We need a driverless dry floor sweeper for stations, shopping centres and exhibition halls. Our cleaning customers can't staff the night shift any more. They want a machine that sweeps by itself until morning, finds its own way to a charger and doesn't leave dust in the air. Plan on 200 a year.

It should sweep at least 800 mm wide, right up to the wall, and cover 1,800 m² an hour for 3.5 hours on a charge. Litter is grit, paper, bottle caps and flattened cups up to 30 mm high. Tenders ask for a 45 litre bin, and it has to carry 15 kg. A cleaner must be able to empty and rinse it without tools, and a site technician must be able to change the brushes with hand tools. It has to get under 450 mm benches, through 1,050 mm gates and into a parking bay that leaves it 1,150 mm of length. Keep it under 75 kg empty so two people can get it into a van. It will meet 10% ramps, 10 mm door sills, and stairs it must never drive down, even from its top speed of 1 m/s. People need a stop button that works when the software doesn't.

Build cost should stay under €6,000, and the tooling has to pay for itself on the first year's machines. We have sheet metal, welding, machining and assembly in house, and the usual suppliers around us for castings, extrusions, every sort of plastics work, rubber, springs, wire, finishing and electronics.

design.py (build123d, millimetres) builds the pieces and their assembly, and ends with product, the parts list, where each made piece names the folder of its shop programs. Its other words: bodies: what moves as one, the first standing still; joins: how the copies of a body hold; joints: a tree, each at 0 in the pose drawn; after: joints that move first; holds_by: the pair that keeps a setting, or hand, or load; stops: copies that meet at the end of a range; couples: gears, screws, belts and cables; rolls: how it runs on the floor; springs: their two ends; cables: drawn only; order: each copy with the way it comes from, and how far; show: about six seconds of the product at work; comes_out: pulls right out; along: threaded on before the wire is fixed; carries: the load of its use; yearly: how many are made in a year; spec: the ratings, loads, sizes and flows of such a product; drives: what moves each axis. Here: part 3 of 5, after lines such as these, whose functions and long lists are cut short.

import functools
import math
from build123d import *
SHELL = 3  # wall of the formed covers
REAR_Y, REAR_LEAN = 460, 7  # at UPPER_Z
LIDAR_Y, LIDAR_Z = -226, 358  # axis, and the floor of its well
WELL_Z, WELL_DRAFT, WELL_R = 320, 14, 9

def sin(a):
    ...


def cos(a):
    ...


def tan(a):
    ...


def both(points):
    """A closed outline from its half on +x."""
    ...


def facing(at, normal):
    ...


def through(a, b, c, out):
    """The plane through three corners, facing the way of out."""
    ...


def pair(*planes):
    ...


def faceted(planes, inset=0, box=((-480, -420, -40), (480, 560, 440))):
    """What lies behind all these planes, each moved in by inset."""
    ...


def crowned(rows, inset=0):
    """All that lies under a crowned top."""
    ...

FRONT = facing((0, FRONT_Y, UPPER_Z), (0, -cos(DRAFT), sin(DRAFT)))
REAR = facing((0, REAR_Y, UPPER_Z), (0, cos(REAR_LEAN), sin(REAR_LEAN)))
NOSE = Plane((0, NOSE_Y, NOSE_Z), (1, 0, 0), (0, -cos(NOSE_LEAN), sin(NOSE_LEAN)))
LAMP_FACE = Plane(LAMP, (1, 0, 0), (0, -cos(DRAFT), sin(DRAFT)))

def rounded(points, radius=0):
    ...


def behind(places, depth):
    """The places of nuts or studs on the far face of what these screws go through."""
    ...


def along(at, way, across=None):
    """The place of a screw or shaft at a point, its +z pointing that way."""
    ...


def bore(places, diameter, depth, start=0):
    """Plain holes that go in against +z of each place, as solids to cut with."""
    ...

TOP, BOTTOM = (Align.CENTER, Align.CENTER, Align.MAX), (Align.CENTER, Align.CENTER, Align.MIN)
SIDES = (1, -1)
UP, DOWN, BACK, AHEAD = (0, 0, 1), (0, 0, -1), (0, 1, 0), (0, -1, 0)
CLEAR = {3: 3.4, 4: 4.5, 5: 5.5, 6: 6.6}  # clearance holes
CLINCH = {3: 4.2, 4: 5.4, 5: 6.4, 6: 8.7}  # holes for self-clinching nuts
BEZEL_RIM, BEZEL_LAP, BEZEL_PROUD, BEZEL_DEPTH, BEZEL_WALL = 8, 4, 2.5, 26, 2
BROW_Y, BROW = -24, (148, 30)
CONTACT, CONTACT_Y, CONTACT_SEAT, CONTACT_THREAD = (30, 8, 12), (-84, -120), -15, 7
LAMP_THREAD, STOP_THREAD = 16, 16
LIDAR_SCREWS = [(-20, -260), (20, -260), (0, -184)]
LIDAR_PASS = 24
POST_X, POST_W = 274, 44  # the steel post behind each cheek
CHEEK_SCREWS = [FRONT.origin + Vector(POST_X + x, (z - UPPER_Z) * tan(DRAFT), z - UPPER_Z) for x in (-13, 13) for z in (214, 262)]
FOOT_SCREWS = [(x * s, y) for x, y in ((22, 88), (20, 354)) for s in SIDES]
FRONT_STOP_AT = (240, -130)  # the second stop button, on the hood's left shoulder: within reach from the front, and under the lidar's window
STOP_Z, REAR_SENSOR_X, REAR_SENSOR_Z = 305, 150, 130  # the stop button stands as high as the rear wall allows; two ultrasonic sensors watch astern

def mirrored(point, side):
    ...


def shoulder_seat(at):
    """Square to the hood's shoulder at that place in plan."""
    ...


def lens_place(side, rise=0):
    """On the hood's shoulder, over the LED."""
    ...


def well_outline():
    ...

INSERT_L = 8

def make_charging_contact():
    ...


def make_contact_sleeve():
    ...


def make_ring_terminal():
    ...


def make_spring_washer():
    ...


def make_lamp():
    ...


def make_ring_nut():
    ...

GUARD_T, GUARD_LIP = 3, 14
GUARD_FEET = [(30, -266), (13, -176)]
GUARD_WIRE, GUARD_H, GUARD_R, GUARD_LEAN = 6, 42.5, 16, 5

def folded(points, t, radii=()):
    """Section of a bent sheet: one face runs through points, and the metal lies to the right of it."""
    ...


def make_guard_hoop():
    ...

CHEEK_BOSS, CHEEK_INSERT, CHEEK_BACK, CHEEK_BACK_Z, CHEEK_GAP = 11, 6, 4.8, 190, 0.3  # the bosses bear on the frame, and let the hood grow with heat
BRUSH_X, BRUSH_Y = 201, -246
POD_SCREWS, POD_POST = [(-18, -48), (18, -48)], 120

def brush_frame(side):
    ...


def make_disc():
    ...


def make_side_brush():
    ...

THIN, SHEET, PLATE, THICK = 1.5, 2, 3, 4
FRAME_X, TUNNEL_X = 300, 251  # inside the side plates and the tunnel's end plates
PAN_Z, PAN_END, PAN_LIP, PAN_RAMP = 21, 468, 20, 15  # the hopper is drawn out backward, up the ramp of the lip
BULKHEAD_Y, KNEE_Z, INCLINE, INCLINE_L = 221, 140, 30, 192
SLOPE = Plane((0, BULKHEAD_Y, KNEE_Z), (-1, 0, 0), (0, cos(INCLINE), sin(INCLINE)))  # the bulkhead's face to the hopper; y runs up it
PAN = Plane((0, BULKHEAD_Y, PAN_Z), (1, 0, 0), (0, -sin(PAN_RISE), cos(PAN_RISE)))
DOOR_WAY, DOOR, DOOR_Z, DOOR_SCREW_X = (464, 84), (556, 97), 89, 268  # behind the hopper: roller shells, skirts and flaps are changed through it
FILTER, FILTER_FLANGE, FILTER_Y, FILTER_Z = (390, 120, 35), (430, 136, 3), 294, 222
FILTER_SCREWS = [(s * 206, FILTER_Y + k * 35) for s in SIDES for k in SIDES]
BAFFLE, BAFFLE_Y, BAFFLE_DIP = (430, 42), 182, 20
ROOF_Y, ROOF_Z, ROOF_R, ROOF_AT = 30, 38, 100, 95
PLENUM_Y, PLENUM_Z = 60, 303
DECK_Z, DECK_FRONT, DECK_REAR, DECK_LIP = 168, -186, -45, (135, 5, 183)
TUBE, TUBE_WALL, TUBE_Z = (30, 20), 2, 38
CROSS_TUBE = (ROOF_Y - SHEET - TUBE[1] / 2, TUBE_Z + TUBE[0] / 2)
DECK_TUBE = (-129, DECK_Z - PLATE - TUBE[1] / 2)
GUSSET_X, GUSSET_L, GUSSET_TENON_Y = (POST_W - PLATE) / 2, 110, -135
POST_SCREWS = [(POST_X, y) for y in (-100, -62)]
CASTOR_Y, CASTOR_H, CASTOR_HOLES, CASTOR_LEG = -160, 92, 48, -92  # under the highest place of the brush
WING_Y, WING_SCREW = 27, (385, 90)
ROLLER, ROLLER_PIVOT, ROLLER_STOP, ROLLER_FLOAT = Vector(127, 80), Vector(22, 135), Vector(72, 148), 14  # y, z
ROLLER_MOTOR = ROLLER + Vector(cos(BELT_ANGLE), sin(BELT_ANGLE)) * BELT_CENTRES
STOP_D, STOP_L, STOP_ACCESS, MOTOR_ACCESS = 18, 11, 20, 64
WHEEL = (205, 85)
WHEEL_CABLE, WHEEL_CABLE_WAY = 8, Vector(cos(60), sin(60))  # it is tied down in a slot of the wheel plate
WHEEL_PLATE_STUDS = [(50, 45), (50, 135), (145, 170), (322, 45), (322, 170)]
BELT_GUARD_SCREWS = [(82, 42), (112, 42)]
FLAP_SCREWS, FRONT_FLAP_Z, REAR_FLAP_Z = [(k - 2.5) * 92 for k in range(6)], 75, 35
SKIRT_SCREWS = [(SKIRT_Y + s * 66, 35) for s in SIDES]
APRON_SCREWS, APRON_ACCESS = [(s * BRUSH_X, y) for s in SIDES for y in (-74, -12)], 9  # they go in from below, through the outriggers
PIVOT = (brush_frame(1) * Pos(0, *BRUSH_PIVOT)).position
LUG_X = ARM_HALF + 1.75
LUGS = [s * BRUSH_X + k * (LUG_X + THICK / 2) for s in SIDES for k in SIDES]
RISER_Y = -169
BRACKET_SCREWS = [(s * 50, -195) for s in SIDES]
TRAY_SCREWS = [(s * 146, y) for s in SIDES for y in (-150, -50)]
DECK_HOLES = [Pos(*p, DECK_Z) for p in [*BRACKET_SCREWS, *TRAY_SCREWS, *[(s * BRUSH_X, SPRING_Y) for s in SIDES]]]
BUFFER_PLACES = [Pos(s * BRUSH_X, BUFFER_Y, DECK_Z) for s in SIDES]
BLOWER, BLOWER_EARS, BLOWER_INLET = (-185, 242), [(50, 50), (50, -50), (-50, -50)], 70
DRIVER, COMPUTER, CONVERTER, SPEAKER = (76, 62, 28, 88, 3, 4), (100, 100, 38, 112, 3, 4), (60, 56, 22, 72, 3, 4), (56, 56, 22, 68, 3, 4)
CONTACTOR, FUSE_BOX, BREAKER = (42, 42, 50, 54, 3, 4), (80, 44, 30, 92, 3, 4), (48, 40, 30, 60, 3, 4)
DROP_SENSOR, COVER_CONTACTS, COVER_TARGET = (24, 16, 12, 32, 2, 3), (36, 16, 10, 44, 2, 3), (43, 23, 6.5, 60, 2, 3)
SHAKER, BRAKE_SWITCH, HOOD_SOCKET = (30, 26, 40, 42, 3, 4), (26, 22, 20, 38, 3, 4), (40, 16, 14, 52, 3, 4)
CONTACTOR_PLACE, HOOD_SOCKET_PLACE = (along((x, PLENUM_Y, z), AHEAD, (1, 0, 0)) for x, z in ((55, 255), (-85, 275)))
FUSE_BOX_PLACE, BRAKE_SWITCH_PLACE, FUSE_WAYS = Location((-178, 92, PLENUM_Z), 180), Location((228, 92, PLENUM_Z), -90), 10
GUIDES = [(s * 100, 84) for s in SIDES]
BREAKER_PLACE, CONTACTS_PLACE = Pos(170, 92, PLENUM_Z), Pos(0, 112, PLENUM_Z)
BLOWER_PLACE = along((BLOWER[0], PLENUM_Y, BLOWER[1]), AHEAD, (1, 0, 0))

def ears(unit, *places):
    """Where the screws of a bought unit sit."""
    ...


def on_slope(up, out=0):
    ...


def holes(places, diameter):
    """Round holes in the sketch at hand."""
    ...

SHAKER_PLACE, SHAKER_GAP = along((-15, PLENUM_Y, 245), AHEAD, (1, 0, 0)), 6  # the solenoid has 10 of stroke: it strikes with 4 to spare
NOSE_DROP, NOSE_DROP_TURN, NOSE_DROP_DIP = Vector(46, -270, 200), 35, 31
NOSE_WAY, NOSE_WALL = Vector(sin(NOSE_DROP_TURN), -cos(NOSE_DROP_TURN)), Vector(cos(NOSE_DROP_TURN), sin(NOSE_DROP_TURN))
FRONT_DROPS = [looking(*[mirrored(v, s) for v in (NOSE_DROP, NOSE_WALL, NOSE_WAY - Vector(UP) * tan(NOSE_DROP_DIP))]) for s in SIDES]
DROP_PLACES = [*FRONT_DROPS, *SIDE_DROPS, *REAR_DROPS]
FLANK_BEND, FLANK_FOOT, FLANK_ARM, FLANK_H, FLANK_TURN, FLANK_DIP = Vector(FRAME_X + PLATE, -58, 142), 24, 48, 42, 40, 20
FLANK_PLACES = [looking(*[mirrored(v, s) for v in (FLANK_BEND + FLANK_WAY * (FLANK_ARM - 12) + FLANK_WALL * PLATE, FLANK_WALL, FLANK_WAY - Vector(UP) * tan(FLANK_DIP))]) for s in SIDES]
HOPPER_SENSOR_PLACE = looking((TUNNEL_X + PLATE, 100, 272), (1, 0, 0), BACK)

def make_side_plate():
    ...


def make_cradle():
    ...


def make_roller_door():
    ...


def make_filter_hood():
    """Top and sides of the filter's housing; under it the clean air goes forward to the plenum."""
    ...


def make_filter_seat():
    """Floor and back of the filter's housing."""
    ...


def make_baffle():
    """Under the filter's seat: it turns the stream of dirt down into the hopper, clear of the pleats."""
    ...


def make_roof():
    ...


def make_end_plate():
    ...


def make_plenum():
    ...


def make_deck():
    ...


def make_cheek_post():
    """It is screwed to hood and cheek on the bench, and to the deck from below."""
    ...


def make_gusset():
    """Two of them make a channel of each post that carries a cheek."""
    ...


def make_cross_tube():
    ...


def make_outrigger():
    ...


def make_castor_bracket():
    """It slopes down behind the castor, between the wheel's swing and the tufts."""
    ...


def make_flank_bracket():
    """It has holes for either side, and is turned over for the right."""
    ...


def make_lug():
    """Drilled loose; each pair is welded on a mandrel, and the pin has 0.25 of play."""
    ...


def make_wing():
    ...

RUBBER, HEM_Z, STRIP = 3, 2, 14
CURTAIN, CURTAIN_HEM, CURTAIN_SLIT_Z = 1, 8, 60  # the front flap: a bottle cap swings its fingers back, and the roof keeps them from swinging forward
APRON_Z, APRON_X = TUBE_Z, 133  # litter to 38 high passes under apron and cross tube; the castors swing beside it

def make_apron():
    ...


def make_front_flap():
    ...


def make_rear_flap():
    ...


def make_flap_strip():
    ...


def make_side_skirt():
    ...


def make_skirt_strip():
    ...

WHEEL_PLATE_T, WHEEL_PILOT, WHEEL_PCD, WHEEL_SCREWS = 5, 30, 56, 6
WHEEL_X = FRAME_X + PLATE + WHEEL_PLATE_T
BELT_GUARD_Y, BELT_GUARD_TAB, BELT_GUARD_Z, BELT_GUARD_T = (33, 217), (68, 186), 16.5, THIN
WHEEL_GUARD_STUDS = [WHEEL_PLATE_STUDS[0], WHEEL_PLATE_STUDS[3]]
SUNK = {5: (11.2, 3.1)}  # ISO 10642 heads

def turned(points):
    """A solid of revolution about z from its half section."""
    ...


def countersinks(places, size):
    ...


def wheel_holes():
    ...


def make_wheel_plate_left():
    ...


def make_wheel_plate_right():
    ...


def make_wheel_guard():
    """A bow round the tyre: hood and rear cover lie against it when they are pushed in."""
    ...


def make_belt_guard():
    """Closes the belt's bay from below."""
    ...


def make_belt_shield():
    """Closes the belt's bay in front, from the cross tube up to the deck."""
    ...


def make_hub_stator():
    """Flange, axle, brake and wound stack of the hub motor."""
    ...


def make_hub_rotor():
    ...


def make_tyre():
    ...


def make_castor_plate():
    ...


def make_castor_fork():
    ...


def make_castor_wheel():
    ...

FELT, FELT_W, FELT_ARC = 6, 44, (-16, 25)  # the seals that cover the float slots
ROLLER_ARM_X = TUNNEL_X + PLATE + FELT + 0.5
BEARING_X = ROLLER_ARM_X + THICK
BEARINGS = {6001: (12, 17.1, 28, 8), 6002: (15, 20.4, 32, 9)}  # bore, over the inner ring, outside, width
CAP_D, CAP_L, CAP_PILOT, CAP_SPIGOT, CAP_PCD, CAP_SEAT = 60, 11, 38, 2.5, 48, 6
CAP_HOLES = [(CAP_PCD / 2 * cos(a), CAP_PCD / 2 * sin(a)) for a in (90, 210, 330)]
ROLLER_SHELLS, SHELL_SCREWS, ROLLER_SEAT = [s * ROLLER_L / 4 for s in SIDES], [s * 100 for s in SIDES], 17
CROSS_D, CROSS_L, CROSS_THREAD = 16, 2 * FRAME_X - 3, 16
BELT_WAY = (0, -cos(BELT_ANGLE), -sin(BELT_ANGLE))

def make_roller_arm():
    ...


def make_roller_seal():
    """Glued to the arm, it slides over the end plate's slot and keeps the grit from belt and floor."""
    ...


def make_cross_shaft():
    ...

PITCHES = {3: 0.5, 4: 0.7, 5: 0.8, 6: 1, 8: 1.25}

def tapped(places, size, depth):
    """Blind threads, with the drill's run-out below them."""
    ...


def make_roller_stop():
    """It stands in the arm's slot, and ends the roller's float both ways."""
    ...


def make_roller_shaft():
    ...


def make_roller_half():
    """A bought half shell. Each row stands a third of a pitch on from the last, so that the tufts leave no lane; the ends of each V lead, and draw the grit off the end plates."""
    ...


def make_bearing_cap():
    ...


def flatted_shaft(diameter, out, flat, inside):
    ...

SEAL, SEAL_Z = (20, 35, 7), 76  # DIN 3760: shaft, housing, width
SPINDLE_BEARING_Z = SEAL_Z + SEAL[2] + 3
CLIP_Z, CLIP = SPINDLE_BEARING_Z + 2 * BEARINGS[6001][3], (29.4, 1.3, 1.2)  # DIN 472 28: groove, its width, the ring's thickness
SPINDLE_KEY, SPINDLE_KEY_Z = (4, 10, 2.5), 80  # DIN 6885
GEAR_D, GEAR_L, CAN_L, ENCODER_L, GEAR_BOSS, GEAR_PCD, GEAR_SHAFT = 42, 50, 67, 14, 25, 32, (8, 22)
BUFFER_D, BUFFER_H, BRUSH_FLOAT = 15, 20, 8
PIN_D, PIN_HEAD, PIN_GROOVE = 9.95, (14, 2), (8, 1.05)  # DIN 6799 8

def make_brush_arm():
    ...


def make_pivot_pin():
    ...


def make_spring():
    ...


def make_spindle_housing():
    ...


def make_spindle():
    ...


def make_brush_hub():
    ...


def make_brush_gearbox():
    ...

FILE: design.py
def make_brush_motor():
    with BuildPart() as motor:
        with Locations((0, 0, -GEAR_L)):
            Cylinder(GEAR_D / 2 - 0.1, CAN_L, align=TOP)
        fillet(motor.edges().group_by(Axis.Z)[0], 1.2)
        with Locations((0, 0, -GEAR_L - CAN_L)):
            Cylinder(19, ENCODER_L, align=TOP)
            with Locations((0, -19, -ENCODER_L / 2)):
                Box(15, 6, 5)  # six-way plug
    return motor.part


def make_brush_motor_shaft():
    return flatted_shaft(*GEAR_SHAFT, 16, 8)


def make_shaft_seal():
    r, outside, w = SEAL[0] / 2, SEAL[1] / 2, SEAL[2]
    return turned([(outside - 0.5, 0), (outside, 0.7), (outside, w), (outside - 2, w), (outside - 2, 2), (r + 2.1, 2), (r + 2.5, 6), (r + 1.6, 6.6), (r, 5), (r + 1.5, 2), (r + 1.5, 0)])


def make_circlip():
    r = CLIP[0] / 2
    with BuildPart() as ring:
        with BuildSketch():
            Circle(r)
            with Locations((0, -0.6)):
                Circle(r - 2.3, mode=Mode.SUBTRACT)
            with GridLocations(9.4, 0, 2, 1), Locations((0, -11)):
                Circle(2.4)
                Circle(1, mode=Mode.SUBTRACT)
            Rectangle(5.4, r, align=(Align.CENTER, Align.MAX), mode=Mode.SUBTRACT)
        extrude(amount=CLIP[2])
    return ring.part


def make_buffer_stud():
    return turned([(0, -6), (2, -6), (2, 0), (BUFFER_D / 2 - 0.3, 0), (BUFFER_D / 2 - 0.3, 1.5), (0, 1.5)])


def make_buffer():
    return turned([(0, 1.5), (BUFFER_D / 2, 1.5), (BUFFER_D / 2, BUFFER_H), (0, BUFFER_H)])


# ---------------------------------------------------------------- hopper and air path
HOPPER_PLAY, HOPPER_FOOT, HOPPER_TAPER = 7, 70, 15  # a side, for 1% of moulding scatter and for heat; below HOPPER_FOOT it narrows, and finds its way in
HOPPER_X, HOPPER_WALL, HOPPER_R, HOPPER_Z = FRAME_X - HOPPER_PLAY, 4, 12, 307  # it stands on the pan alone, 4.5 or more from the cover
HOPPER_TOP = [(80, 361, 66), (160, 363, 68), (240, 364, 68), (340, 354, 44), (420, 342, 17), (500, 332, 2)]  # crowned under the cover, and highest where the mould parts
HOPPER_BACK, HOPPER_Y = REAR.offset(-10), 478
HOPPER_CHANNEL, HOPPER_CORNER, HOPPER_NOTCH = [(110, 90), (72, 240), (72, 500)], [(HOPPER_X, 374), (250, 460)], (48, 384, 280)
CHANNEL_SLOPE = 55  # of its sides
HOPPER_GRIP, HOPPER_GRIP_Y = [(320, 257), (263, 266), (263, 311), (320, 293)], 275  # a hooked groove in each side, round the centre of mass
HOPPER_MOUTH, GASKET_WINDOW = (460, 21, 155), (470, 17, 157)  # width, and from where to where up the slope
GASKET_T, GASKET_GAP, GASKET_RIM = 12, 8, 10
BEAD = (30, 15)  # radius and depth
RAIL_D, RAIL_L, RAIL_PLAY = 16, 130, 0.75  # on the centre line, where the moulding's scatter doesn't count
RAIL_PLACE = PAN.location * Pos(0, 30, RAIL_D / 2) * Rot(-90, 0, 0)
FOAM, SQUEEZED = 10, 7
HANDLE_PLATE_Z, HANDLE_PLATE_X, TONGUE, TONGUE_R = 312, 62, (60, 24), 8
HANDLE_PLATE_T = WELL_Z - SHELL - HANDLE_PLATE_Z
GROMMET_HOLE, GROMMET_FLANGE = 22, (28, 2.5)
GUIDE_NECK, GUIDE_HEAD, GUIDE_CONE, GUIDE_FLATS, GUIDE_THREAD = 14, 16, 16, 24, 10
GUIDE_SEAT = HANDLE_PLATE_Z - PLENUM_Z - GROMMET_FLANGE[1]
PLEATS = 34
ROD_D, ROD_START, ROD_THREAD = 8, 4, 8
ROD_L = FILTER_Y - FILTER[1] / 2 - SHAKER_GAP - PLENUM_Y - ROD_START
COVER_LIFT, HOPPER_TRAVEL, HOPPER_WAY = 420, 250, Vector(0, cos(PAN_RAMP), sin(PAN_RAMP))


def hopper_form(inset=0):
    (a, b), (notch_x, notch_y, notch_z) = HOPPER_CORNER, HOPPER_NOTCH
    flanks = pair(facing((HOPPER_X, 0, 0), (1, 0, 0)), facing((HOPPER_X, 0, HOPPER_FOOT), (cos(HOPPER_TAPER), 0, -sin(HOPPER_TAPER))), through((*a, 0), (*b, 0), (*a, 100), (1, 1, 0)))
    walls = [facing(PAN.origin, -PAN.z_dir), HOPPER_BACK, facing((0, HOPPER_Y, 0), BACK), *flanks]
    with BuildPart() as channel:  # under the handle's well
        for rise in (0, 80):
            with BuildSketch(Plane.XY.offset(HOPPER_Z - inset + rise)):
                Polygon(*both([(x + rise / tan(CHANNEL_SLOPE) + inset * tan(CHANNEL_SLOPE / 2), y) for x, y in HOPPER_CHANNEL]), align=None)
        loft(ruled=True)
        fillet([e for e in channel.faces().sort_by(Axis.Z)[0].edges() if abs(e.center().X) > 10], 20 + inset)
    with BuildPart() as grip:
        with BuildSketch(Plane.XZ.offset(inset - HOPPER_GRIP_Y)):
            add(rounded(HOPPER_GRIP, 10))
            if inset:
                offset(amount=inset)
        extrude(amount=250, dir=BACK)
        fillet(grip.edges().group_by(Axis.Y)[0], 8 + inset)
    with BuildPart() as form:
        for front in (facing(SLOPE.offset(GASKET_GAP).origin, -SLOPE.z_dir), facing((0, BULKHEAD_Y + GASKET_GAP, 0), AHEAD)):
            add(faceted([*walls, front], inset))
        add(crowned(HOPPER_TOP, inset), mode=Mode.INTERSECT)
        fillet([e for e in form.edges() if not (e.length > 500 and abs(e.center().Z - KNEE_Z) < 10)], HOPPER_R - inset)
        add(channel.part, mode=Mode.SUBTRACT)
        fillet(form.edges(Select.NEW), 8 - inset)
        with Locations(*[HOPPER_BACK.offset(BEAD[0] - BEAD[1]).origin + Vector(s * REAR_SENSOR_X, 0, 0) for s in SIDES]):  # stiffen the back, and clear the rear sensors
            Cylinder(BEAD[0] + inset, 700, rotation=(REAR_LEAN, 0, 0), mode=Mode.SUBTRACT)
        fillet(form.edges(Select.NEW), 8 - inset)
        with BuildPart(mode=Mode.SUBTRACT) as notch:  # for the cover's tongue and the stop button
            with Locations((0, notch_y - inset, notch_z - inset)):
                Box(2 * (notch_x + inset), 150, 150, align=(Align.CENTER, Align.MIN, Align.MIN))
            fillet(notch.edges(), 8 + inset)
        fillet(form.edges(Select.NEW), 8 - inset)
        with BuildSketch(Plane(RAIL_PLACE)):
            with Locations((0, RAIL_D / 2)):
                SlotCenterToCenter(RAIL_D + 6, RAIL_D + 2 * (RAIL_PLAY + inset), rotation=90)
        extrude(amount=300, both=True, mode=Mode.SUBTRACT)
        fillet(form.edges(Select.NEW), 7 - inset)
        add([grip.part, grip.part.mirror(Plane.YZ)], mode=Mode.SUBTRACT)
        fillet(form.edges(Select.NEW), 6 - inset)
    return form.part


def hopper_mouth():
    """As it is routed, with the hopper lying on its back."""
    low, high = (on_slope(up, GASKET_GAP)[1] for up in HOPPER_MOUTH[1:])
    return rounded(both([(HOPPER_MOUTH[0] / 2, low), (HOPPER_MOUTH[0] / 2, high)]), 10)


def make_hopper():
    with BuildPart() as hopper:
        add(hopper_form())
        add(hopper_form(HOPPER_WALL), mode=Mode.SUBTRACT)
        extrude(Plane.XZ * hopper_mouth(), BULKHEAD_Y + 20, dir=BACK, mode=Mode.SUBTRACT)
    return hopper.part


def make_hopper_rail():
    """The groove in the hopper's floor rides over it, and centres the mouth on the gasket."""
    with BuildPart() as rail:
        Cylinder(RAIL_D / 2, RAIL_L, align=BOTTOM)
    return rail.part


def make_handle_plate():
    """The rear cover's backbone. Its tongue drops into the hopper's notch, and holds the hopper against the gasket."""
    (x, y), (width, deep), bend = GUIDES[0], TONGUE, HOPPER_NOTCH[1]
    with BuildPart() as plate:
        with BuildSketch(Plane.XY.offset(HANDLE_PLATE_Z)):
            add(rounded(both([(x + 20, y - 20), (x + 20, y + 20), (HANDLE_PLATE_X, y + 50), (HANDLE_PLATE_X, 345), (width / 2 - 1, bend - TONGUE_R - 2)]), 10))
            add([well_outline(), holes(GUIDES, GROMMET_HOLE)], mode=Mode.SUBTRACT)
            with Locations(CONTACTS_PLACE * Pos(0, 0, -PLENUM_Z)):
                RectangleRounded(COVER_TARGET[0] + 1, COVER_TARGET[1] + 1, 2, mode=Mode.SUBTRACT)
        extrude(amount=HANDLE_PLATE_T)
        extrude(Plane.YZ * folded([(bend, HANDLE_PLATE_Z - deep), (bend, HANDLE_PLATE_Z), (bend - 30, HANDLE_PLATE_Z)], HANDLE_PLATE_T, [TONGUE_R]), width / 2, both=True)
        add(countersinks([along((*p, HANDLE_PLATE_Z), DOWN) for p in FOOT_SCREWS], 5), mode=Mode.SUBTRACT)
        add(bore(TARGET_SCREWS, 3, 10), mode=Mode.SUBTRACT)
    return plate.part


TARGET_PLACE = CONTACTS_PLACE * Pos(0, 0, HANDLE_PLATE_Z - PLENUM_Z - COVER_TARGET[4])
TARGET_SCREWS = behind(ears(COVER_TARGET, TARGET_PLACE), COVER_TARGET[4])


def guide_section():
    """From the tip down to the seat."""
    top = GUIDE_SEAT + HANDLE_PLATE_T + 2 * GROMMET_FLANGE[1]
    return [(1.5, top + 3 + GUIDE_CONE), (GUIDE_HEAD / 2, top + 3), (GUIDE_HEAD / 2, top + 2), (GUIDE_NECK / 2, top), (GUIDE_NECK / 2, GUIDE_SEAT), (GUIDE_FLATS / 2 + 2, GUIDE_SEAT)]


def make_guide_pin():
    """The handle plate's grommets snap over two of them. They carry the cover's front, take the gasket's push, and set the depth of the contacts between them."""
    section = guide_section()
    with BuildPart() as pin:
        with BuildSketch():
            RegularPolygon(GUIDE_FLATS / 2, 6, major_radius=False)
        extrude(amount=GUIDE_SEAT)
        add(turned([(0, GUIDE_SEAT), *section[-2::-1], (0, section[0][1])]))
        add(tapped([along((0, 0, 0), DOWN)], 6, GUIDE_THREAD), mode=Mode.SUBTRACT)
    return pin.part


def make_gasket():
    with BuildPart() as gasket:
        with BuildSketch():
            width, low, high = GASKET_WINDOW
            with Locations((0, (low + high) / 2)):
                RectangleRounded(width + 2 * GASKET_RIM, high - low + 2 * GASKET_RIM, GASKET_RIM + 4)
                RectangleRounded(width, high - low, 4, mode=Mode.SUBTRACT)
        extrude(amount=GASKET_T)
    return gasket.part


def make_filter():
    length, width, depth = FILTER
    step = (length - 10) / PLEATS
    with BuildPart() as panel:
        with BuildSketch():
            RectangleRounded(*FILTER_FLANGE[:2], 4)
            add(holes([(x, y - FILTER_Y) for x, y in FILTER_SCREWS], CLEAR[4]), mode=Mode.SUBTRACT)
        extrude(amount=FILTER_FLANGE[2])
        with BuildSketch():
            RectangleRounded(length, width, 4)
        extrude(amount=-depth)
        with BuildSketch(Plane.XZ):
            for count, mouth, tip in ((PLEATS, FILTER_FLANGE[2], 3 - depth), (PLEATS - 1, -depth, 0)):
                with GridLocations(step, 0, count, 1):
                    Polygon((1 - step / 2, mouth), (step / 2 - 1, mouth), (0, tip), align=None)
        extrude(amount=width / 2 - 3, both=True, mode=Mode.SUBTRACT)
    return panel.part


def make_shaker_body():
    with BuildPart() as body:
        add(eared(SHAKER, 3, sockets=1))
        Cylinder(3.05, 32, align=BOTTOM, mode=Mode.SUBTRACT)
    return body.part


def make_shaker_plunger():
    return turned([(0, -ROD_START - ROD_THREAD), (2, -ROD_START - ROD_THREAD), (2, -ROD_START), (3, -ROD_START), (3, 32), (0, 32)])


def make_shaker_rod():
    """With the blower off it raps the filter's frame, and the dust falls out of the pleats into the hopper."""
    with BuildPart() as rod:
        Cylinder(ROD_D / 2, ROD_L, align=TOP)
        chamfer(rod.edges().filter_by(GeomType.CIRCLE), 0.5)
        add(tapped([Pos()], 4, ROD_THREAD + 2), mode=Mode.SUBTRACT)
    return rod.part


def make_blower_housing():
    with BuildPart() as housing:
        with BuildSketch():
            Circle(62)
            Rectangle(64, 62, align=(Align.MAX, Align.MIN))  # it blows sideways over the frame, away from the floor
        extrude(amount=40)
        with BuildSketch():
            for x, y in BLOWER_EARS:
                SlotCenterPoint((0.8 * x, 0.8 * y), (x, y), 12)
            add(holes(BLOWER_EARS, CLEAR[4]), mode=Mode.SUBTRACT)
        extrude(amount=3)
        with Locations((0, 0, 40)):
            Cylinder(32, 12, align=BOTTOM)  # motor and its driver
        with BuildSketch(Plane.XY.offset(2)):
            Circle(59.5)
            with Locations((0, 20)):
                Rectangle(66, 39.5, align=(Align.MAX, Align.MIN))
            with Locations((-63, 40)), GridLocations(0, 10, 1, 3):
                Rectangle(6, 2, mode=Mode.SUBTRACT)  # finger guard in the outlet
        extrude(amount=36, mode=Mode.SUBTRACT)
        add([*bore([Pos(0, 0, 3)], BLOWER_INLET, 3), *bore([Pos(0, 0, 50)], 8.1, 13)], mode=Mode.SUBTRACT)
    return housing.part


def make_blower_impeller():
    with BuildPart() as impeller:
        add(turned([(0, 22), (10, 24), (22, 34), (52, 34), (52, 36), (4, 36), (4, 50), (0, 50)]))
        add(turned([(34, 4), (52, 4), (52, 6), (34, 6)]))
        with BuildSketch(Plane.XY.offset(5)):
            with PolarLocations(43, 11):
                Rectangle(20, 1.5, rotation=40)
        extrude(amount=30)
    return impeller.part


# ---------------------------------------------------------------- electrics
BATTERY, BATTERY_Y, BATTERY_POSTS = (260, 170, 138), -83, [(100, 68), (-100, 68)]
CHARGE_PORT, BATTERY_BUS = (45, 68, 12), (-5, 68, 6)  # sockets on its top, behind the hood's edge: x, y, height
TRAY_Y, TRAY_Z = (-165, -35), DECK_Z + BATTERY[2] + SQUEEZED + SHEET
PAD, PAD_ROWS = (240, 14), (TRAY_Y[0] + 26, TRAY_Y[1] - 26)
BOARD, BOARD_HOLES, STANDOFF_L = (110, 90, 1.6), [(x * 50, y * 40) for x in SIDES for y in SIDES], 8
# Plugs of the board: x, y, and the diameter of the cable
BOARD_PLUGS = {"supply": (-5.5, 37, 5), "second pole": (5.5, 37, 5), "left brush": (28, 37, 5), "right brush": (-28, 37, 5),
               "battery": (-49, 26, 3), "computer": (-49, 13, 3), "right driver": (-49, 0, 3), "blower": (-49, -13, 3), "shaker": (-49, -26, 3),
               "cover": (49, 16, 4), "contactor": (49, -6, 3), "left drivers": (49, -22, 3),
               "lights": (32, -39, 4), "left drop sensors": (12, -39, 3), "right drop sensors": (-12, -39, 3), "converter": (-32, -39, 3)}
BOX, BOX_Y, BOX_WALL, BOX_SCREWS = (124, 108, 36), 1, 2, [(-43, 58), (0, -56)]
COMPUTER_PLACE, BOARD_PLACE = Pos(-65, -100, TRAY_Z), Pos(66, -100, TRAY_Z + STANDOFF_L)
BOX_PLACE = BOARD_PLACE * Pos(0, 0, -STANDOFF_L)
BRIDGE_Y, HEAT_BAR, GAP_PAD = 22, (76, 18, 6), (18, 18, 2.5)  # a bar under the brush bridges takes their heat to the tray
HEAT_BAR_PLACE, HEAT_BAR_SCREWS = BOX_PLACE * Pos(0, BRIDGE_Y), [Pos(s * 12, 0) for s in SIDES]
CONVERTER_PLACE, SPEAKER_PLACE = (along((0, RISER_Y - PLATE, z), AHEAD, (1, 0, 0)) for z in (285, 215))


def make_sensor_bracket():
    top = LIDAR_Z - SHELL
    with BuildPart() as bracket:
        section = folded([(LIDAR_SCREWS[0][1] - 10, top), (RISER_Y, top), (RISER_Y, DECK_Z), (BRACKET_SCREWS[0][1] - 14, DECK_Z)], PLATE, (THICK, THICK))
        extrude(Plane.YZ.offset(-60) * section, 120, dir=(1, 0, 0))
        extrude(Plane.XZ * rounded(both([(60, DECK_Z - 5), (60, 305), (38, 335), (38, top + 5)])), 300, dir=AHEAD, mode=Mode.INTERSECT)
        add([*bore([Pos(*p, top) for p in LIDAR_SCREWS], CLINCH[4], PLATE), *bore([Pos(0, LIDAR_Y, top)], LIDAR_PASS, PLATE)], mode=Mode.SUBTRACT)
        add(bore([Pos(*p, DECK_Z + PLATE) for p in BRACKET_SCREWS], CLEAR[5], PLATE), mode=Mode.SUBTRACT)
        add(bore([*ears(CONVERTER, CONVERTER_PLACE), *ears(SPEAKER, SPEAKER_PLACE)], 4, 2 * PLATE), mode=Mode.SUBTRACT)
    return bracket.part

def make_nose_bracket():
    """Holds the two front drop sensors inside the nose; they look out under the chin."""
    floor, (x, y), leg = DECK_Z + PLATE, BRACKET_SCREWS[0], 14
    root, half = Vector(NOSE_DROP.X, NOSE_DROP.Y), DROP_SENSOR[3] / 2
    with BuildPart() as bracket:
        corners = [root - NOSE_WALL * leg + NOSE_WAY * s * half for s in (-1, 1)]
        extrude(Plane.XY.offset(floor) * rounded([(0, y + 12), (x + 9, y + 12), (x + 9, y - 12), *[(p.X, p.Y) for p in corners], (0, corners[1].Y)]), SHEET, dir=UP)
        extrude(Plane(root, NOSE_WALL, NOSE_WAY) * folded([(0, NOSE_DROP.Z + 22), (0, floor), (-leg, floor)], SHEET), half, both=True)
        add([*bore(ears(DROP_SENSOR, FRONT_DROPS[0]), CLINCH[3], 5), *bore([Pos(x, y, floor + SHEET)], CLEAR[5], SHEET)], mode=Mode.SUBTRACT)
        mirror(about=Plane.YZ)
    return bracket.part


def make_tray():
    """Holds the battery down, and carries computer and board."""
    leg, toe = BATTERY[0] / 2 + 1 + SHEET, TRAY_SCREWS[0][0] + 9
    with BuildPart() as tray:
        section = folded(both([(toe, DECK_Z + SHEET), (leg, DECK_Z + SHEET), (leg, TRAY_Z)])[::-1], SHEET)
        extrude(Plane.XZ.offset(-TRAY_Y[0]) * section, TRAY_Y[1] - TRAY_Y[0], dir=BACK)
        add(bore([Pos(*p, DECK_Z + SHEET) for p in TRAY_SCREWS], CLEAR[5], SHEET), mode=Mode.SUBTRACT)
        add([*bore([*ears(COMPUTER, COMPUTER_PLACE), *[BOX_PLACE * Pos(p) for p in BOX_SCREWS]], CLINCH[4], 6), *bore([BOARD_PLACE * Pos(p) for p in BOARD_HOLES], CLINCH[3], STANDOFF_L + SHEET)], mode=Mode.SUBTRACT)
        add(bore([HEAT_BAR_PLACE * p for p in HEAT_BAR_SCREWS], CLEAR[4], SHEET), mode=Mode.SUBTRACT)
    return tray.part


def make_heat_bar():
    with BuildPart() as bar:
        with BuildSketch():
            RectangleRounded(*HEAT_BAR[:2], 2)
            add(holes(HEAT_BAR_SCREWS, 4), mode=Mode.SUBTRACT)
        extrude(amount=HEAT_BAR[2])
    return bar.part


def make_gap_pad():
    with BuildPart() as pad:
        Box(*GAP_PAD, align=BOTTOM)
    return pad.part


def make_battery_pad():
    with BuildPart() as pad:
        with BuildSketch():
            RectangleRounded(*PAD, 3)
        extrude(amount=-FOAM)
    return pad.part


def make_battery():
    with BuildPart() as battery:
        Box(*BATTERY, align=BOTTOM)
        fillet(battery.edges(), 4)
        with Locations(*[(*p, BATTERY[2]) for p in BATTERY_POSTS]):
            Cylinder(9, 8, align=BOTTOM)
        for (x, y, height), length in ((CHARGE_PORT, 24), (BATTERY_BUS, 12)):
            with Locations((x, y, BATTERY[2])):
                Box(length, 14, height, align=BOTTOM)
    return battery.part


def make_terminal_boot():
    with BuildPart() as boot:
        with BuildSketch():
            Circle(11)
            Rectangle(24, 12, align=(Align.MIN, Align.CENTER))
        extrude(amount=10)
        fillet(boot.edges().group_by(Axis.Z)[-1], 1.5)
        with BuildSketch():
            Circle(8.7)  # it stretches over the post
            Rectangle(24, 8, align=(Align.MIN, Align.CENTER))
        extrude(amount=8, mode=Mode.SUBTRACT)
    return boot.part


def box_exit(use):
    """Where a plug's cable passes the nearest wall of the board's box, +z pointing out."""
    x, y, d = BOARD_PLUGS[use]
    way = Vector(math.copysign(1, x), 0) if abs(x) > abs(y) else Vector(0, math.copysign(1, y))
    at = (way.X * (BOX[0] - BOX_WALL) / 2, y) if way.X else (x, BOX_Y + way.Y * (BOX[1] - BOX_WALL) / 2)
    return along((*at, BOX[2] - d / 2 - 0.3), way, UP)


def box_outline():
    with BuildSketch() as outline:
        with Locations((0, BOX_Y)):
            RectangleRounded(*BOX[:2], 5)
        with Locations(*BOX_SCREWS):
            RectangleRounded(12, 12, 3)
            Circle(CLEAR[4] / 2, mode=Mode.SUBTRACT)
    return outline.sketch


def make_board_box():
    """With the tray and its lid it shuts the board in; each cable fills a notch in its rim."""
    with BuildPart() as box:
        extrude(box_outline(), BOX[2], dir=UP)
        with BuildSketch(Plane((0, BOX_Y, 0))):
            RectangleRounded(BOX[0] - 2 * BOX_WALL, BOX[1] - 2 * BOX_WALL, 5 - BOX_WALL)
        extrude(amount=BOX[2], mode=Mode.SUBTRACT)
        for use, (_, _, d) in BOARD_PLUGS.items():
            with BuildSketch(Plane(box_exit(use))):
                SlotCenterPoint((d, 0), (0, 0), d + 0.4)
            extrude(amount=BOX_WALL, both=True, mode=Mode.SUBTRACT)
    return box.part


def make_board_lid():
    with BuildPart() as lid:
        extrude(box_outline(), SHEET, dir=UP)
    return lid.part


def make_control_board():
    with BuildPart() as board:
        with BuildSketch():
            RectangleRounded(*BOARD[:2], 3)
            add(holes(BOARD_HOLES, 3.2), mode=Mode.SUBTRACT)
        extrude(amount=BOARD[2])
    return board.part


def eared(unit, corner=2, fins=0, sockets=0):
    """A bought unit on two ears, with fins on top and sockets in its +y side."""
    length, width, height, pitch, thick, screw = unit
    with BuildPart() as case:
        with BuildSketch():
            SlotCenterToCenter(pitch, 2.5 * screw)
            add(holes([(s * pitch / 2, 0) for s in SIDES], CLEAR[screw]), mode=Mode.SUBTRACT)
        extrude(amount=thick)
        with BuildSketch():
            RectangleRounded(length, width, corner)
        extrude(amount=height)
        if fins:
            with Locations((0, 0, height)), GridLocations(length / (fins + 1), 0, fins, 1):
                Box(length / (2 * fins + 2), width, 6, align=TOP, mode=Mode.SUBTRACT)
        if sockets:
            with Locations((0, width / 2, height / 3)), GridLocations(length / sockets, 0, sockets, 1):
                Box(0.7 * length / sockets, 8, 8)
    return case.part


def make_motor_driver():
    return eared(DRIVER, fins=8, sockets=4)


def make_computer():
    with BuildPart() as computer:
        add(eared(COMPUTER, 5, fins=11, sockets=5))
        mirror(about=Plane.XZ)
    return computer.part


def make_converter():
    return eared(CONVERTER, fins=7, sockets=2)


def make_fuse_box():
    return eared(FUSE_BOX, 4, sockets=FUSE_WAYS)


def make_hood_socket():
    return eared(HOOD_SOCKET, sockets=1)


def make_brake_switch():
    with BuildPart() as switch:
        add(eared(BRAKE_SWITCH, sockets=3))
        with Locations((0, 0, BRAKE_SWITCH[2])):
            Box(16, 11, 6, rotation=(0, 12, 0))  # rocker
    return switch.part


def make_speaker():
    with BuildPart() as speaker:
        add(eared(SPEAKER, 27))
        with Locations((0, 0, SPEAKER[2])):
            Cone(8, 24, 8, align=TOP, mode=Mode.SUBTRACT)
    return speaker.part


def make_contactor():
    with BuildPart() as contactor:
        add(eared(CONTACTOR, 20))
        with Locations((0, 22, 36)), GridLocations(18, 0, 2, 1):
            Box(9, 12, 9)  # main terminals
    return contactor.part


def make_breaker():
    with BuildPart() as breaker:
        add(eared(BREAKER, 4, sockets=2))
        with Locations((0, 0, BREAKER[2])):
            Box(26, 8, 6, align=BOTTOM)  # lever that isolates the battery
    return breaker.part


def make_drop_sensor():
    with BuildPart() as sensor:
        add(eared(DROP_SENSOR, sockets=2))
        add(bore([along((s * 4, -DROP_SENSOR[1] / 2, DROP_SENSOR[2] / 2), AHEAD) for s in SIDES], 6, 1), mode=Mode.SUBTRACT)  # its eyes
    return sensor.part


def make_rear_sensor():
    with BuildPart() as sensor:
        add(turned([(0, -18), (7, -18), (7, -11), (STOP_THREAD / 2, -11), (STOP_THREAD / 2, 0), (10.5, 0), (10.5, 1), (9, 2.5), (7, 2.5), (7, 2), (0, 2)]))
    return sensor.part


POLES, POLE_WELL, POLE_LEAF = (8.5, 7.5, 4, 2), 5, 4  # their grid, the width of a well, and the height of a leaf half pressed


def make_contact_target():
    """Its pins are dead with the cover off, and stand in a hood that goes over the block."""
    length, width, height = COVER_TARGET[:3]
    with BuildPart() as target:
        add(eared(COVER_TARGET))
        Box(length - 4, width - 4, height - 2, align=BOTTOM, mode=Mode.SUBTRACT)
        with Locations((0, 0, height - 1)), GridLocations(*POLES):
            Cylinder(1.2, TARGET_PLACE.position.Z + height - 1 - PLENUM_Z - POLE_LEAF, align=TOP)
    return target.part


def make_contact_block():
    """Each leaf lies in a well of its own, 4 or more under the rim; feed and return of the coil are at opposite ends."""
    with BuildPart() as block:
        add(eared(COVER_CONTACTS))
        with Locations((0, 0, 1)), GridLocations(*POLES):
            Box(POLE_WELL, POLE_WELL, COVER_CONTACTS[2], align=BOTTOM, mode=Mode.SUBTRACT)
            Box(3.5, 3, POLE_LEAF - 1, align=BOTTOM)
    return block.part


STOP_HEAD, STOP_TRAVEL = 40, 4


def make_stop_body():
    with BuildPart() as body:
        add(turned([(0, -28), (7.5, -28), (7.5, -12), (STOP_THREAD / 2, -12), (STOP_THREAD / 2, 0), (10, 0), (10, 4), (9, 5), (6.7, 5), (6.7, 0), (0, 0)]))
        with Locations((0, 0, -28)), GridLocations(6, 8, 2, 2):
            Box(2.8, 0.5, 6, align=TOP)
    return body.part


def make_stop_head():
    with BuildPart() as head:
        with Locations((0, 0, 13)):
            Cylinder(STOP_HEAD / 2, 14, align=BOTTOM)
            fillet(head.edges().group_by(Axis.Z)[-1], 7)
            Cylinder(6.55, 13 - STOP_TRAVEL, align=TOP)
    return head.part


def make_led():
    with BuildPart() as led:
        Cylinder(10, 1.6, align=TOP)
        Box(3.5, 2.8, 2, align=BOTTOM)
        with Locations((0, 0, -1.6)):
            Box(5, 3, 2.4, align=TOP)  # two-way plug
    return led.part


# ---------------------------------------------------------------- standard parts
CAP_HEADS = {4: (7, 4, 3), 5: (8.5, 5, 4), 6: (10, 6, 5)}  # ISO 4762: across, high, key
BUTTON_HEADS = {3: (5.7, 1.65, 2), 4: (7.6, 2.2, 2.5), 5: (9.5, 2.75, 3), 6: (10.5, 3.3, 4)}  # ISO 7380
LOCK_NUTS = {4: (7, 3.2, 5), 6: (10, 5.2, 7)}  # ISO 10511: flats, height of the hexagon and in all
CLINCH_BODIES = {3: (6.3, 1.5), 4: (7.9, 2), 5: (8.7, 2), 6: (11, 4)}
WASHER_T = 3  # DIN 6340 M6


def socket_screw(size, length, head, key, deep):
    """A shank along -z under that half section of a head, which ends at the top of its socket."""
    tip = 0.6 * PITCHES[size]
    with BuildPart() as screw:
        add(turned([(0, -length), (size / 2 - tip, -length), (size / 2, tip - length), *head, (0, head[-1][1])]))
        with BuildSketch(Plane.XY.offset(head[-1][1])):
            RegularPolygon(key / 2, 6, major_radius=False)
        extrude(amount=-deep, mode=Mode.SUBTRACT)
    return screw.part


@functools.cache
def make_cap_screw(size, length):
    across, high, key = CAP_HEADS[size]
    return socket_screw(size, length, [(size / 2, 0), (across / 2, 0), (across / 2, 0.9 * high), (0.45 * across, high)], key, 0.55 * high)


@functools.cache
def make_button_screw(size, length):
    across, high, key = BUTTON_HEADS[size]
    return socket_screw(size, length, [(size / 2, 0), (across / 2, 0), (across / 2, 0.15 * high), (0.41 * across, 0.6 * high), (0.6 * key + 0.1, high)], key, 0.6 * high)


def make_sunk_screw(size, length):
    across, deep = SUNK[size]
    return socket_screw(size, length, [(size / 2, -deep), (across / 2, 0)], 0.6 * size, 2.2)


def make_set_screw(size, length):
    return socket_screw(size, length, [(size / 2, 0)], size / 2, 0.4 * length)


def make_shoulder_screw():
    return socket_screw(8, 13, [(4, -2.8), (3.1, -2.8), (3.1, 0), (4.97, 0), (4.97, 10), (8, 10), (8, 16.4), (7.4, 17)], 5, 4.2)


def make_tapping_screw():
    return turned([(0, -9.5), (0.3, -9.5), (1.45, -7.2), (1.45, 0), (2.75, 0), (2.75, 1.4), (1.8, 2.4), (0, 2.4)])


def make_thumb_screw():
    return turned([(0, -8), (2, -8), (2, 0), (8, 0), (8, 3), (7.5, 3.5), (0, 3.5)])


def ring(inside, outside, low, high):
    return turned([(inside / 2, low), (outside / 2, low), (outside / 2, high), (inside / 2, high)])


def make_thick_washer():
    return ring(6.4, 17, 0, WASHER_T)


def make_key(key):
    with BuildPart() as part:
        with BuildSketch():
            SlotOverall(key[1], key[0])
        extrude(amount=key[0])
    return part.part


def make_insert(size, length=INSERT_L):
    return ring(size, size + 1, -length, 0)


def make_inner_ring(number):
    inside, over, _, width = BEARINGS[number]
    return ring(inside, over, 0, width)


def make_outer_ring(number):
    _, over, outside, width = BEARINGS[number]
    return turned([(over / 2 + 0.3, 0), (outside / 2 - 0.3, 0), (outside / 2, 0.3), (outside / 2, width - 0.3), (outside / 2 - 0.3, width), (over / 2 + 0.3, width)])


def make_flanged_bush():
    return turned([(5.02, -6), (5.6, -6), (6, -5.2), (6, 0), (9, 0), (9, 1), (5.3, 1), (5.02, 0.7)])


def hexagon_nut(size, flats, high):
    with BuildPart() as nut:
        with BuildSketch():
            RegularPolygon(flats / 2, 6, major_radius=False)
            Circle(size / 2, mode=Mode.SUBTRACT)
        extrude(amount=high)
    return nut.part


def make_thin_nut():
    return hexagon_nut(6, 10, 3)


@functools.cache
def make_lock_nut(size):
    flats, body, high = LOCK_NUTS[size]
    with BuildPart() as nut:
        add(hexagon_nut(size, flats, body))
        add(turned([(size / 2, body), (0.47 * flats, body), (0.4 * flats, high), (size / 2, high)]))
    return nut.part


@functools.cache
def make_clinch_nut(size):
    across, high = CLINCH_BODIES[size]
    return turned([(size / 2, -0.9), (CLINCH[size] / 2, -0.9), (CLINCH[size] / 2, 0), (across / 2, 0), (across / 2, high), (size / 2, high)])


@functools.cache
def make_stud(size, length):
    return turned([(0, 0), (size / 2, 0), (size / 2, length - 0.5), (size / 2 - 0.5, length), (0, length)])


def make_grommet():
    r, eye, (flange, lip) = GROMMET_HOLE / 2, GUIDE_NECK / 2, GROMMET_FLANGE
    top = HANDLE_PLATE_T + lip
    return turned([(eye + 2, -lip), (flange / 2, -lip), (flange / 2, 0), (r, 0), (r, HANDLE_PLATE_T), (r + 1, HANDLE_PLATE_T), (r + 1, HANDLE_PLATE_T + 0.5), (r - 0.5, top), (eye, top), (eye, 0)])


def make_e_clip():
    with BuildPart() as clip:
        with BuildSketch():
            Circle(8)
            Circle(PIN_GROOVE[0] / 2, mode=Mode.SUBTRACT)
            Polygon((0, 3.3), (2.3, 3.3), (9, 4.5), (9, -4.5), (2.3, -3.3), (0, -3.3), align=None, mode=Mode.SUBTRACT)
        extrude(amount=1)
    return clip.part


def make_standoff():
    return ring(3, CLINCH[3], 0, SHEET + STANDOFF_L)


def make_pod_post():
    size, length, flats = 4, POD_POST, 7
    with BuildPart() as standoff:
        with BuildSketch():
            RegularPolygon(flats / 2, 6, major_radius=False)
        extrude(amount=length)
        Cylinder(size / 2, 2 * size, align=TOP)
        add(bore([Pos(0, 0, length)], size, 2 * size), mode=Mode.SUBTRACT)
    return standoff.part


# ---------------------------------------------------------------- places
def across(x, y, z, side, way=None):
    """A place on an axis that runs across the robot; it faces outward on that side."""
    return along((side * x, y, z), (side, 0, 0), way or (0, side, 0))


def flat(side, x, thickness):
    """For a plate that is drawn from x = 0, and whose inner face lies at x on that side."""
    return Pos(x if side > 0 else -x - thickness, 0, 0)


def on_brushes(*places):
    return [brush_frame(side) * place for side in SIDES for place in places]


def hoop_place(side):
    a, b = (Vector(side * x, y, LIDAR_Z + GUARD_T + GUARD_WIRE / 2 * sin(GUARD_LEAN)) for x, y in GUARD_FEET)
    return along(a, UP, b - a)


FLIP, HALF_TURN = Rot(180, 0, 0), Rot(0, 0, 180)
ROLLER_AXLE, MOTOR_AXLE = across(0, ROLLER.X, ROLLER.Y, 1), across(0, ROLLER_MOTOR.X, ROLLER_MOTOR.Y, 1, BELT_WAY)
MOTOR_SHAFT = MOTOR_AXLE * HALF_TURN
RADIAL = Rot(0, 90, 0)
CAPS = [across(BEARING_X, ROLLER.X, ROLLER.Y, s) for s in SIDES]
WHEELS = [across(WHEEL_X, *WHEEL, s, (0, WHEEL_CABLE_WAY.X, WHEEL_CABLE_WAY.Y)) for s in SIDES]
CASTORS = [Location((s * BRUSH_X, CASTOR_Y, CASTOR_H), -90) for s in SIDES]
PINS = [along((s * (BRUSH_X - LUG_X - THICK), PIVOT.Y, PIVOT.Z), (s, 0, 0), DOWN) for s in SIDES]
LAMPS = [along(mirrored(LAMP_FACE.origin, s), LAMP_FACE.z_dir) for s in SIDES]
CHEEK_SEATS = [along(mirrored(p, s), -FRONT.z_dir) for s in SIDES for p in CHEEK_SCREWS]
BLOCK_SEATS = [along((s * WING_SCREW[0], WING_Y, WING_SCREW[1]), BACK) for s in SIDES]
FILTER_PLACE = Pos(0, FILTER_Y, FILTER_Z) * FLIP
BROW_PLACE = NOSE.location * Pos(0, BROW_Y)
BATTERY_PLACE = Pos(0, BATTERY_Y, DECK_Z)
CASTOR_SCREWS = [place * Pos(u * CASTOR_HOLES / 2, v * CASTOR_HOLES / 2, -2) * FLIP for place in CASTORS for u in SIDES for v in SIDES]
WHEEL_PLATE_NUTS = [across(WHEEL_X + PLATE * (p in WHEEL_GUARD_STUDS), *p, s) for s in SIDES for p in WHEEL_PLATE_STUDS]
TURNED_OVER = [Location(), Rot(0, 180, 0)]  # the left copy and the right
STOP_SCREWS = [across(TUNNEL_X + PLATE + STOP_L, ROLLER_STOP.X, ROLLER_STOP.Y, s) for s in SIDES]
SKIRT_PLACES = [across(TUNNEL_X - RUBBER - SHEET, *p, s) * FLIP for s in SIDES for p in SKIRT_SCREWS]
FILTER_SCREW_PLACES = [Pos(*p, FILTER_Z - FILTER_FLANGE[2]) * FLIP for p in FILTER_SCREWS]
DOOR_SCREWS = [along((s * DOOR_SCREW_X, BULKHEAD_Y + SHEET, DOOR_Z), BACK) for s in SIDES]
BLOWER_SCREWS, SWITCHGEAR_SCREWS = [BLOWER_PLACE * Pos(*p, 3) for p in BLOWER_EARS], [*ears(CONTACTOR, CONTACTOR_PLACE), *ears(HOOD_SOCKET, HOOD_SOCKET_PLACE), *ears(SHAKER, SHAKER_PLACE)]
PANEL_SCREWS = [*ears(BREAKER, BREAKER_PLACE), *ears(FUSE_BOX, FUSE_BOX_PLACE), *ears(BRAKE_SWITCH, BRAKE_SWITCH_PLACE)]
POST_SCREW_PLACES = [Pos(s * x, y, DECK_Z - PLATE) * FLIP for s in SIDES for x, y in POST_SCREWS]
LID_SCREWS = [BOX_PLACE * Pos(*p, BOX[2] + SHEET) for p in BOX_SCREWS]
TERMINALS = [NOSE.location * Pos(0, y, CONTACT_SEAT - BEZEL_PROUD) * FLIP * Rot(0, 0, turn) for y, turn in zip(CONTACT_Y, (70, -110))]
BOOTS = [BATTERY_PLACE * Location((*p, BATTERY[2]), turn) for p, turn in zip(BATTERY_POSTS, (0, 135))]
RISER_NUTS = [*ears(CONVERTER, CONVERTER_PLACE), *ears(SPEAKER, SPEAKER_PLACE)]
GUARD_SCREWS = [Pos(*p, LIDAR_Z + GUARD_T) for p in LIDAR_SCREWS]
ROLLER_HALVES = [ROLLER_AXLE * Location((0, 0, z), turn) for turn in (0, 180) for z in ROLLER_SHELLS]
LED_PLACES = [lens_place(s, -SHELL - 0.02) for s in SIDES]
FRONT_STOP = shoulder_seat(FRONT_STOP_AT)

if __name__ == "__main__":
    side_plate, end_plate, outrigger, castor_bracket, lug, wing = make_side_plate(), make_end_plate(), make_outrigger(), make_castor_bracket(), make_lug(), make_wing()
    flap_strip, side_skirt, skirt_strip, roller_arm, roller_stop, bearing_cap = make_flap_strip(), make_side_skirt(), make_skirt_strip(), make_roller_arm(), make_roller_stop(), make_bearing_cap()
    castor_plate, castor_fork, castor_wheel, hub_stator, hub_rotor, tyre = make_castor_plate(), make_castor_fork(), make_castor_wheel(), make_hub_stator(), make_hub_rotor(), make_tyre()
    brush_arm, spindle_housing, spindle, brush_hub, disc, side_brush = make_brush_arm(), make_spindle_housing(), make_spindle(), make_brush_hub(), make_disc(), make_side_brush()
    gearbox, brush_motor, gear_shaft, seal, circlip, pivot_pin, spring = make_brush_gearbox(), make_brush_motor(), make_brush_motor_shaft(), make_shaft_seal(), make_circlip(), make_pivot_pin(), make_spring()
    bush, e_clip, thin_nut, buffer_stud, buffer, shoulder_screw = make_flanged_bush(), make_e_clip(), make_thin_nut(), make_buffer_stud(), make_buffer(), make_shoulder_screw()
    driver, drop_sensor, battery_pad, standoff, lamp, ring_nut, led = make_motor_driver(), make_drop_sensor(), make_battery_pad(), make_standoff(), make_lamp(), make_ring_nut(), make_led()
    contact, hoop, tapping_screw, thumb_screw, insert_m4, insert_m5 = make_charging_contact(), make_guard_hoop(), make_tapping_screw(), make_thumb_screw(), make_insert(4), make_insert(5)
    inner_6001, outer_6001, inner_6002, outer_6002 = make_inner_ring(6001), make_outer_ring(6001), make_inner_ring(6002), make_outer_ring(6002)
    spindle_key, spindle_set_screw, washer = make_key(SPINDLE_KEY), make_set_screw(5, 6), make_thick_washer()
    wheel_screw, handle_screw, pod_post, cheek_insert = make_sunk_screw(5, 10), make_sunk_screw(5, 16), make_pod_post(), make_insert(5, CHEEK_INSERT)
    cross_tube, gusset, roller_half, roller_seal, grommet = make_cross_tube(), make_gusset(), make_roller_half(), make_roller_seal(), make_grommet()
    flank_bracket, wheel_guard, rear_sensor, gap_pad = make_flank_bracket(), make_wheel_guard(), make_rear_sensor(), make_gap_pad()
    cheek_post, guide_pin, boot, sleeve, terminal, spring_washer = make_cheek_post(), make_guide_pin(), make_terminal_boot(), make_contact_sleeve(), make_ring_terminal(), make_spring_washer()
    bearing_places = on_brushes(*[Pos(0, 0, SPINDLE_BEARING_Z + k * BEARINGS[6001][3]) for k in (0, 1)])
    assembly = Compound(children=[
        Location() * make_cradle(),  # Cradle-1
        *[flat(s, FRAME_X, PLATE) * side_plate for s in SIDES],  # Side plate
        *[flat(s, TUNNEL_X, PLATE) * end_plate for s in SIDES],  # End plate
        Location() * make_roof(),  # Tunnel roof-1
        Location() * make_plenum(),  # Plenum-1
        Location() * make_filter_hood(),  # Filter hood-1
        Location() * make_filter_seat(),  # Filter seat-1
        Location((0, BAFFLE_Y, FILTER_Z), (-BAFFLE_DIP, 0, 0)) * make_baffle(),  # Baffle-1
        RAIL_PLACE * make_hopper_rail(),  # Hopper rail-1
        Pos(0, BULKHEAD_Y, DOOR_Z) * make_roller_door(),  # Roller door-1
        *[place * thumb_screw for place in DOOR_SCREWS],  # Door screw
        *[place * make_clinch_nut(4) for place in behind(DOOR_SCREWS, 2 * SHEET)],  # Door nut
        Location() * make_deck(),  # Deck-1
        *[place * cross_tube for place in (Pos(0, *CROSS_TUBE), Location((0, *DECK_TUBE), (90, 0, 0)))],  # Cross tube
        *[Pos(s * POST_X, 0, 0) * cheek_post for s in SIDES],  # Cheek post
        *[Pos(s * POST_X + k * GUSSET_X, 0, 0) * gusset for s in SIDES for k in SIDES],  # Gusset
        *[place * make_cap_screw(6, 12) for place in POST_SCREW_PLACES],  # Post screw
        *[place * make_clinch_nut(6) for place in behind(POST_SCREW_PLACES, 2 * PLATE)],  # Post nut
        Location() * make_belt_shield(),  # Belt shield-1
        *[place * make_clinch_nut(5) for place in behind(DECK_HOLES, PLATE)],  # Deck nut
        *[place * make_clinch_nut(4) for place in behind(BUFFER_PLACES, PLATE)],  # Buffer nut
        *[Pos(s * BRUSH_X, 0, TUBE_Z - TUBE[1] / 2) * outrigger for s in SIDES],  # Outrigger
        *[Pos(s * BRUSH_X, 0, 0) * castor_bracket for s in SIDES],  # Castor bracket
        *[Pos(x, PIVOT.Y, PIVOT.Z) * lug for x in LUGS],  # Pivot lug
        *[Location((s * (FRAME_X + PLATE), WING_Y + PLATE / 2, 0), 90 - 90 * s) * wing for s in SIDES],  # Hood wing
        Location() * make_apron(),  # Apron-1
        *[Pos(*p, APRON_Z + SHEET) * make_clinch_nut(4) for p in APRON_SCREWS],  # Apron nut
        *[Pos(*p, TUBE_Z - TUBE_WALL) * FLIP * make_button_screw(4, 8) for p in APRON_SCREWS],  # Apron screw
        *[place * drop_sensor for place in DROP_PLACES],  # Drop sensor
        *[place * make_button_screw(3, 6) for place in ears(DROP_SENSOR, *DROP_PLACES)],  # Drop sensor screw
        *[place * make_clinch_nut(3) for place in behind(ears(DROP_SENSOR, *FRONT_DROPS), DROP_SENSOR[4] + SHEET)],  # Drop sensor nut
        *[Pos(mirrored(FLANK_BEND, s)) * turn * flank_bracket for s, turn in zip(SIDES, TURNED_OVER)],  # Flank bracket
        *[place * drop_sensor for place in FLANK_PLACES],  # Flank sensor
        HOPPER_SENSOR_PLACE * drop_sensor,  # Hopper sensor-1
        *[place * make_button_screw(3, 6) for place in ears(DROP_SENSOR, *FLANK_PLACES, HOPPER_SENSOR_PLACE)],  # Range sensor screw
        Pos(0, ROOF_Y, 0) * make_front_flap(),  # Front flap-1
        Pos(0, BULKHEAD_Y - SHEET - RUBBER, 0) * make_rear_flap(),  # Rear flap-1
        *[Pos(0, y, z) * flap_strip for y, z in ((ROOF_Y + CURTAIN, FRONT_FLAP_Z), (BULKHEAD_Y - SHEET - RUBBER - PLATE, REAR_FLAP_Z))],  # Flap strip
        *[along((x, ROOF_Y - SHEET, FRONT_FLAP_Z), AHEAD) * make_button_screw(4, 6) for x in FLAP_SCREWS],  # Front flap screw
        *[along((x, BULKHEAD_Y, REAR_FLAP_Z), BACK) * make_button_screw(4, 8) for x in FLAP_SCREWS],  # Flap screw
        *[flat(s, TUNNEL_X - RUBBER, RUBBER) * side_skirt for s in SIDES],  # Side skirt
        *[flat(s, TUNNEL_X - RUBBER - SHEET, SHEET) * skirt_strip for s in SIDES],  # Skirt strip
        *[place * make_button_screw(4, 10) for place in SKIRT_PLACES],  # Skirt screw
        *[place * make_clinch_nut(4) for place in behind(SKIRT_PLACES, SHEET + RUBBER + PLATE)],  # Skirt nut
        *[place * castor_plate for place in CASTORS],  # Castor plate
        *[place * castor_fork for place in CASTORS],  # Castor fork
        *[place * castor_wheel for place in CASTORS],  # Castor wheel
        *[place * make_button_screw(5, 6) for place in CASTOR_SCREWS],  # Castor screw
        Location() * make_wheel_plate_left(),  # Left wheel plate-1
        Location() * make_wheel_plate_right(),  # Right wheel plate-1
        *[place * hub_stator for place in WHEELS],  # Hub motor stator
        *[place * hub_rotor for place in WHEELS],  # Hub motor rotor
        *[place * tyre for place in WHEELS],  # Tyre
        *[place * Pos(*p, -WHEEL_PLATE_T) * FLIP * wheel_screw for place in WHEELS for p in wheel_holes()],  # Hub motor screw
        *[Pos(0, 0, WHEEL_GUARD_STUDS[0][1]) * turn * wheel_guard for turn in TURNED_OVER],  # Wheel guard
        *[across(FRAME_X, *p, s) * make_stud(6, 20) for s in SIDES for p in WHEEL_PLATE_STUDS],  # Wheel plate stud
        *[place * make_lock_nut(6) for place in WHEEL_PLATE_NUTS],  # Wheel plate nut
        Location() * make_belt_guard(),  # Belt guard-1
        *[across(WHEEL_X + BELT_GUARD_T, *p, 1) * make_button_screw(4, 6) for p in BELT_GUARD_SCREWS],  # Belt guard screw
        *[flat(s, ROLLER_ARM_X, THICK) * roller_arm for s in SIDES],  # Roller arm
        *[flat(s, ROLLER_ARM_X - FELT, FELT) * roller_seal for s in SIDES],  # Roller seal
        across(0, ROLLER_PIVOT.X, ROLLER_PIVOT.Y, 1) * make_cross_shaft(),  # Cross shaft-1

        *[across(FRAME_X, ROLLER_PIVOT.X, ROLLER_PIVOT.Y, s) * FLIP * bush for s in SIDES],  # Roller pivot bush
        *[across(CROSS_L / 2, ROLLER_PIVOT.X, ROLLER_PIVOT.Y, s) * shoulder_screw for s in SIDES],  # Shoulder screw
        *[across(TUNNEL_X + PLATE, ROLLER_STOP.X, ROLLER_STOP.Y, s) * roller_stop for s in SIDES],  # Roller stop
        *[place * make_cap_screw(5, 16) for place in STOP_SCREWS],  # Roller stop screw
        *[place * make_clinch_nut(5) for place in behind(STOP_SCREWS, STOP_L + PLATE)],  # Roller stop nut
        ROLLER_AXLE * make_roller_shaft(),  # Roller shaft-1
        *[place * roller_half for place in ROLLER_HALVES],  # Roller brush
        *[place * Pos(ROLLER_SEAT, 0, z) * RADIAL * make_cap_screw(5, 16) for place in ROLLER_HALVES for z in SHELL_SCREWS],  # Roller screw
        *[place * bearing_cap for place in CAPS],  # Bearing cap
        *[place * inner_6002 for place in CAPS],  # Roller bearing inner ring
        *[place * outer_6002 for place in CAPS],  # Roller bearing outer ring
        *[place * Pos(*p, CAP_SEAT) * make_cap_screw(4, 10) for place in CAPS for p in CAP_HOLES],  # Bearing cap screw
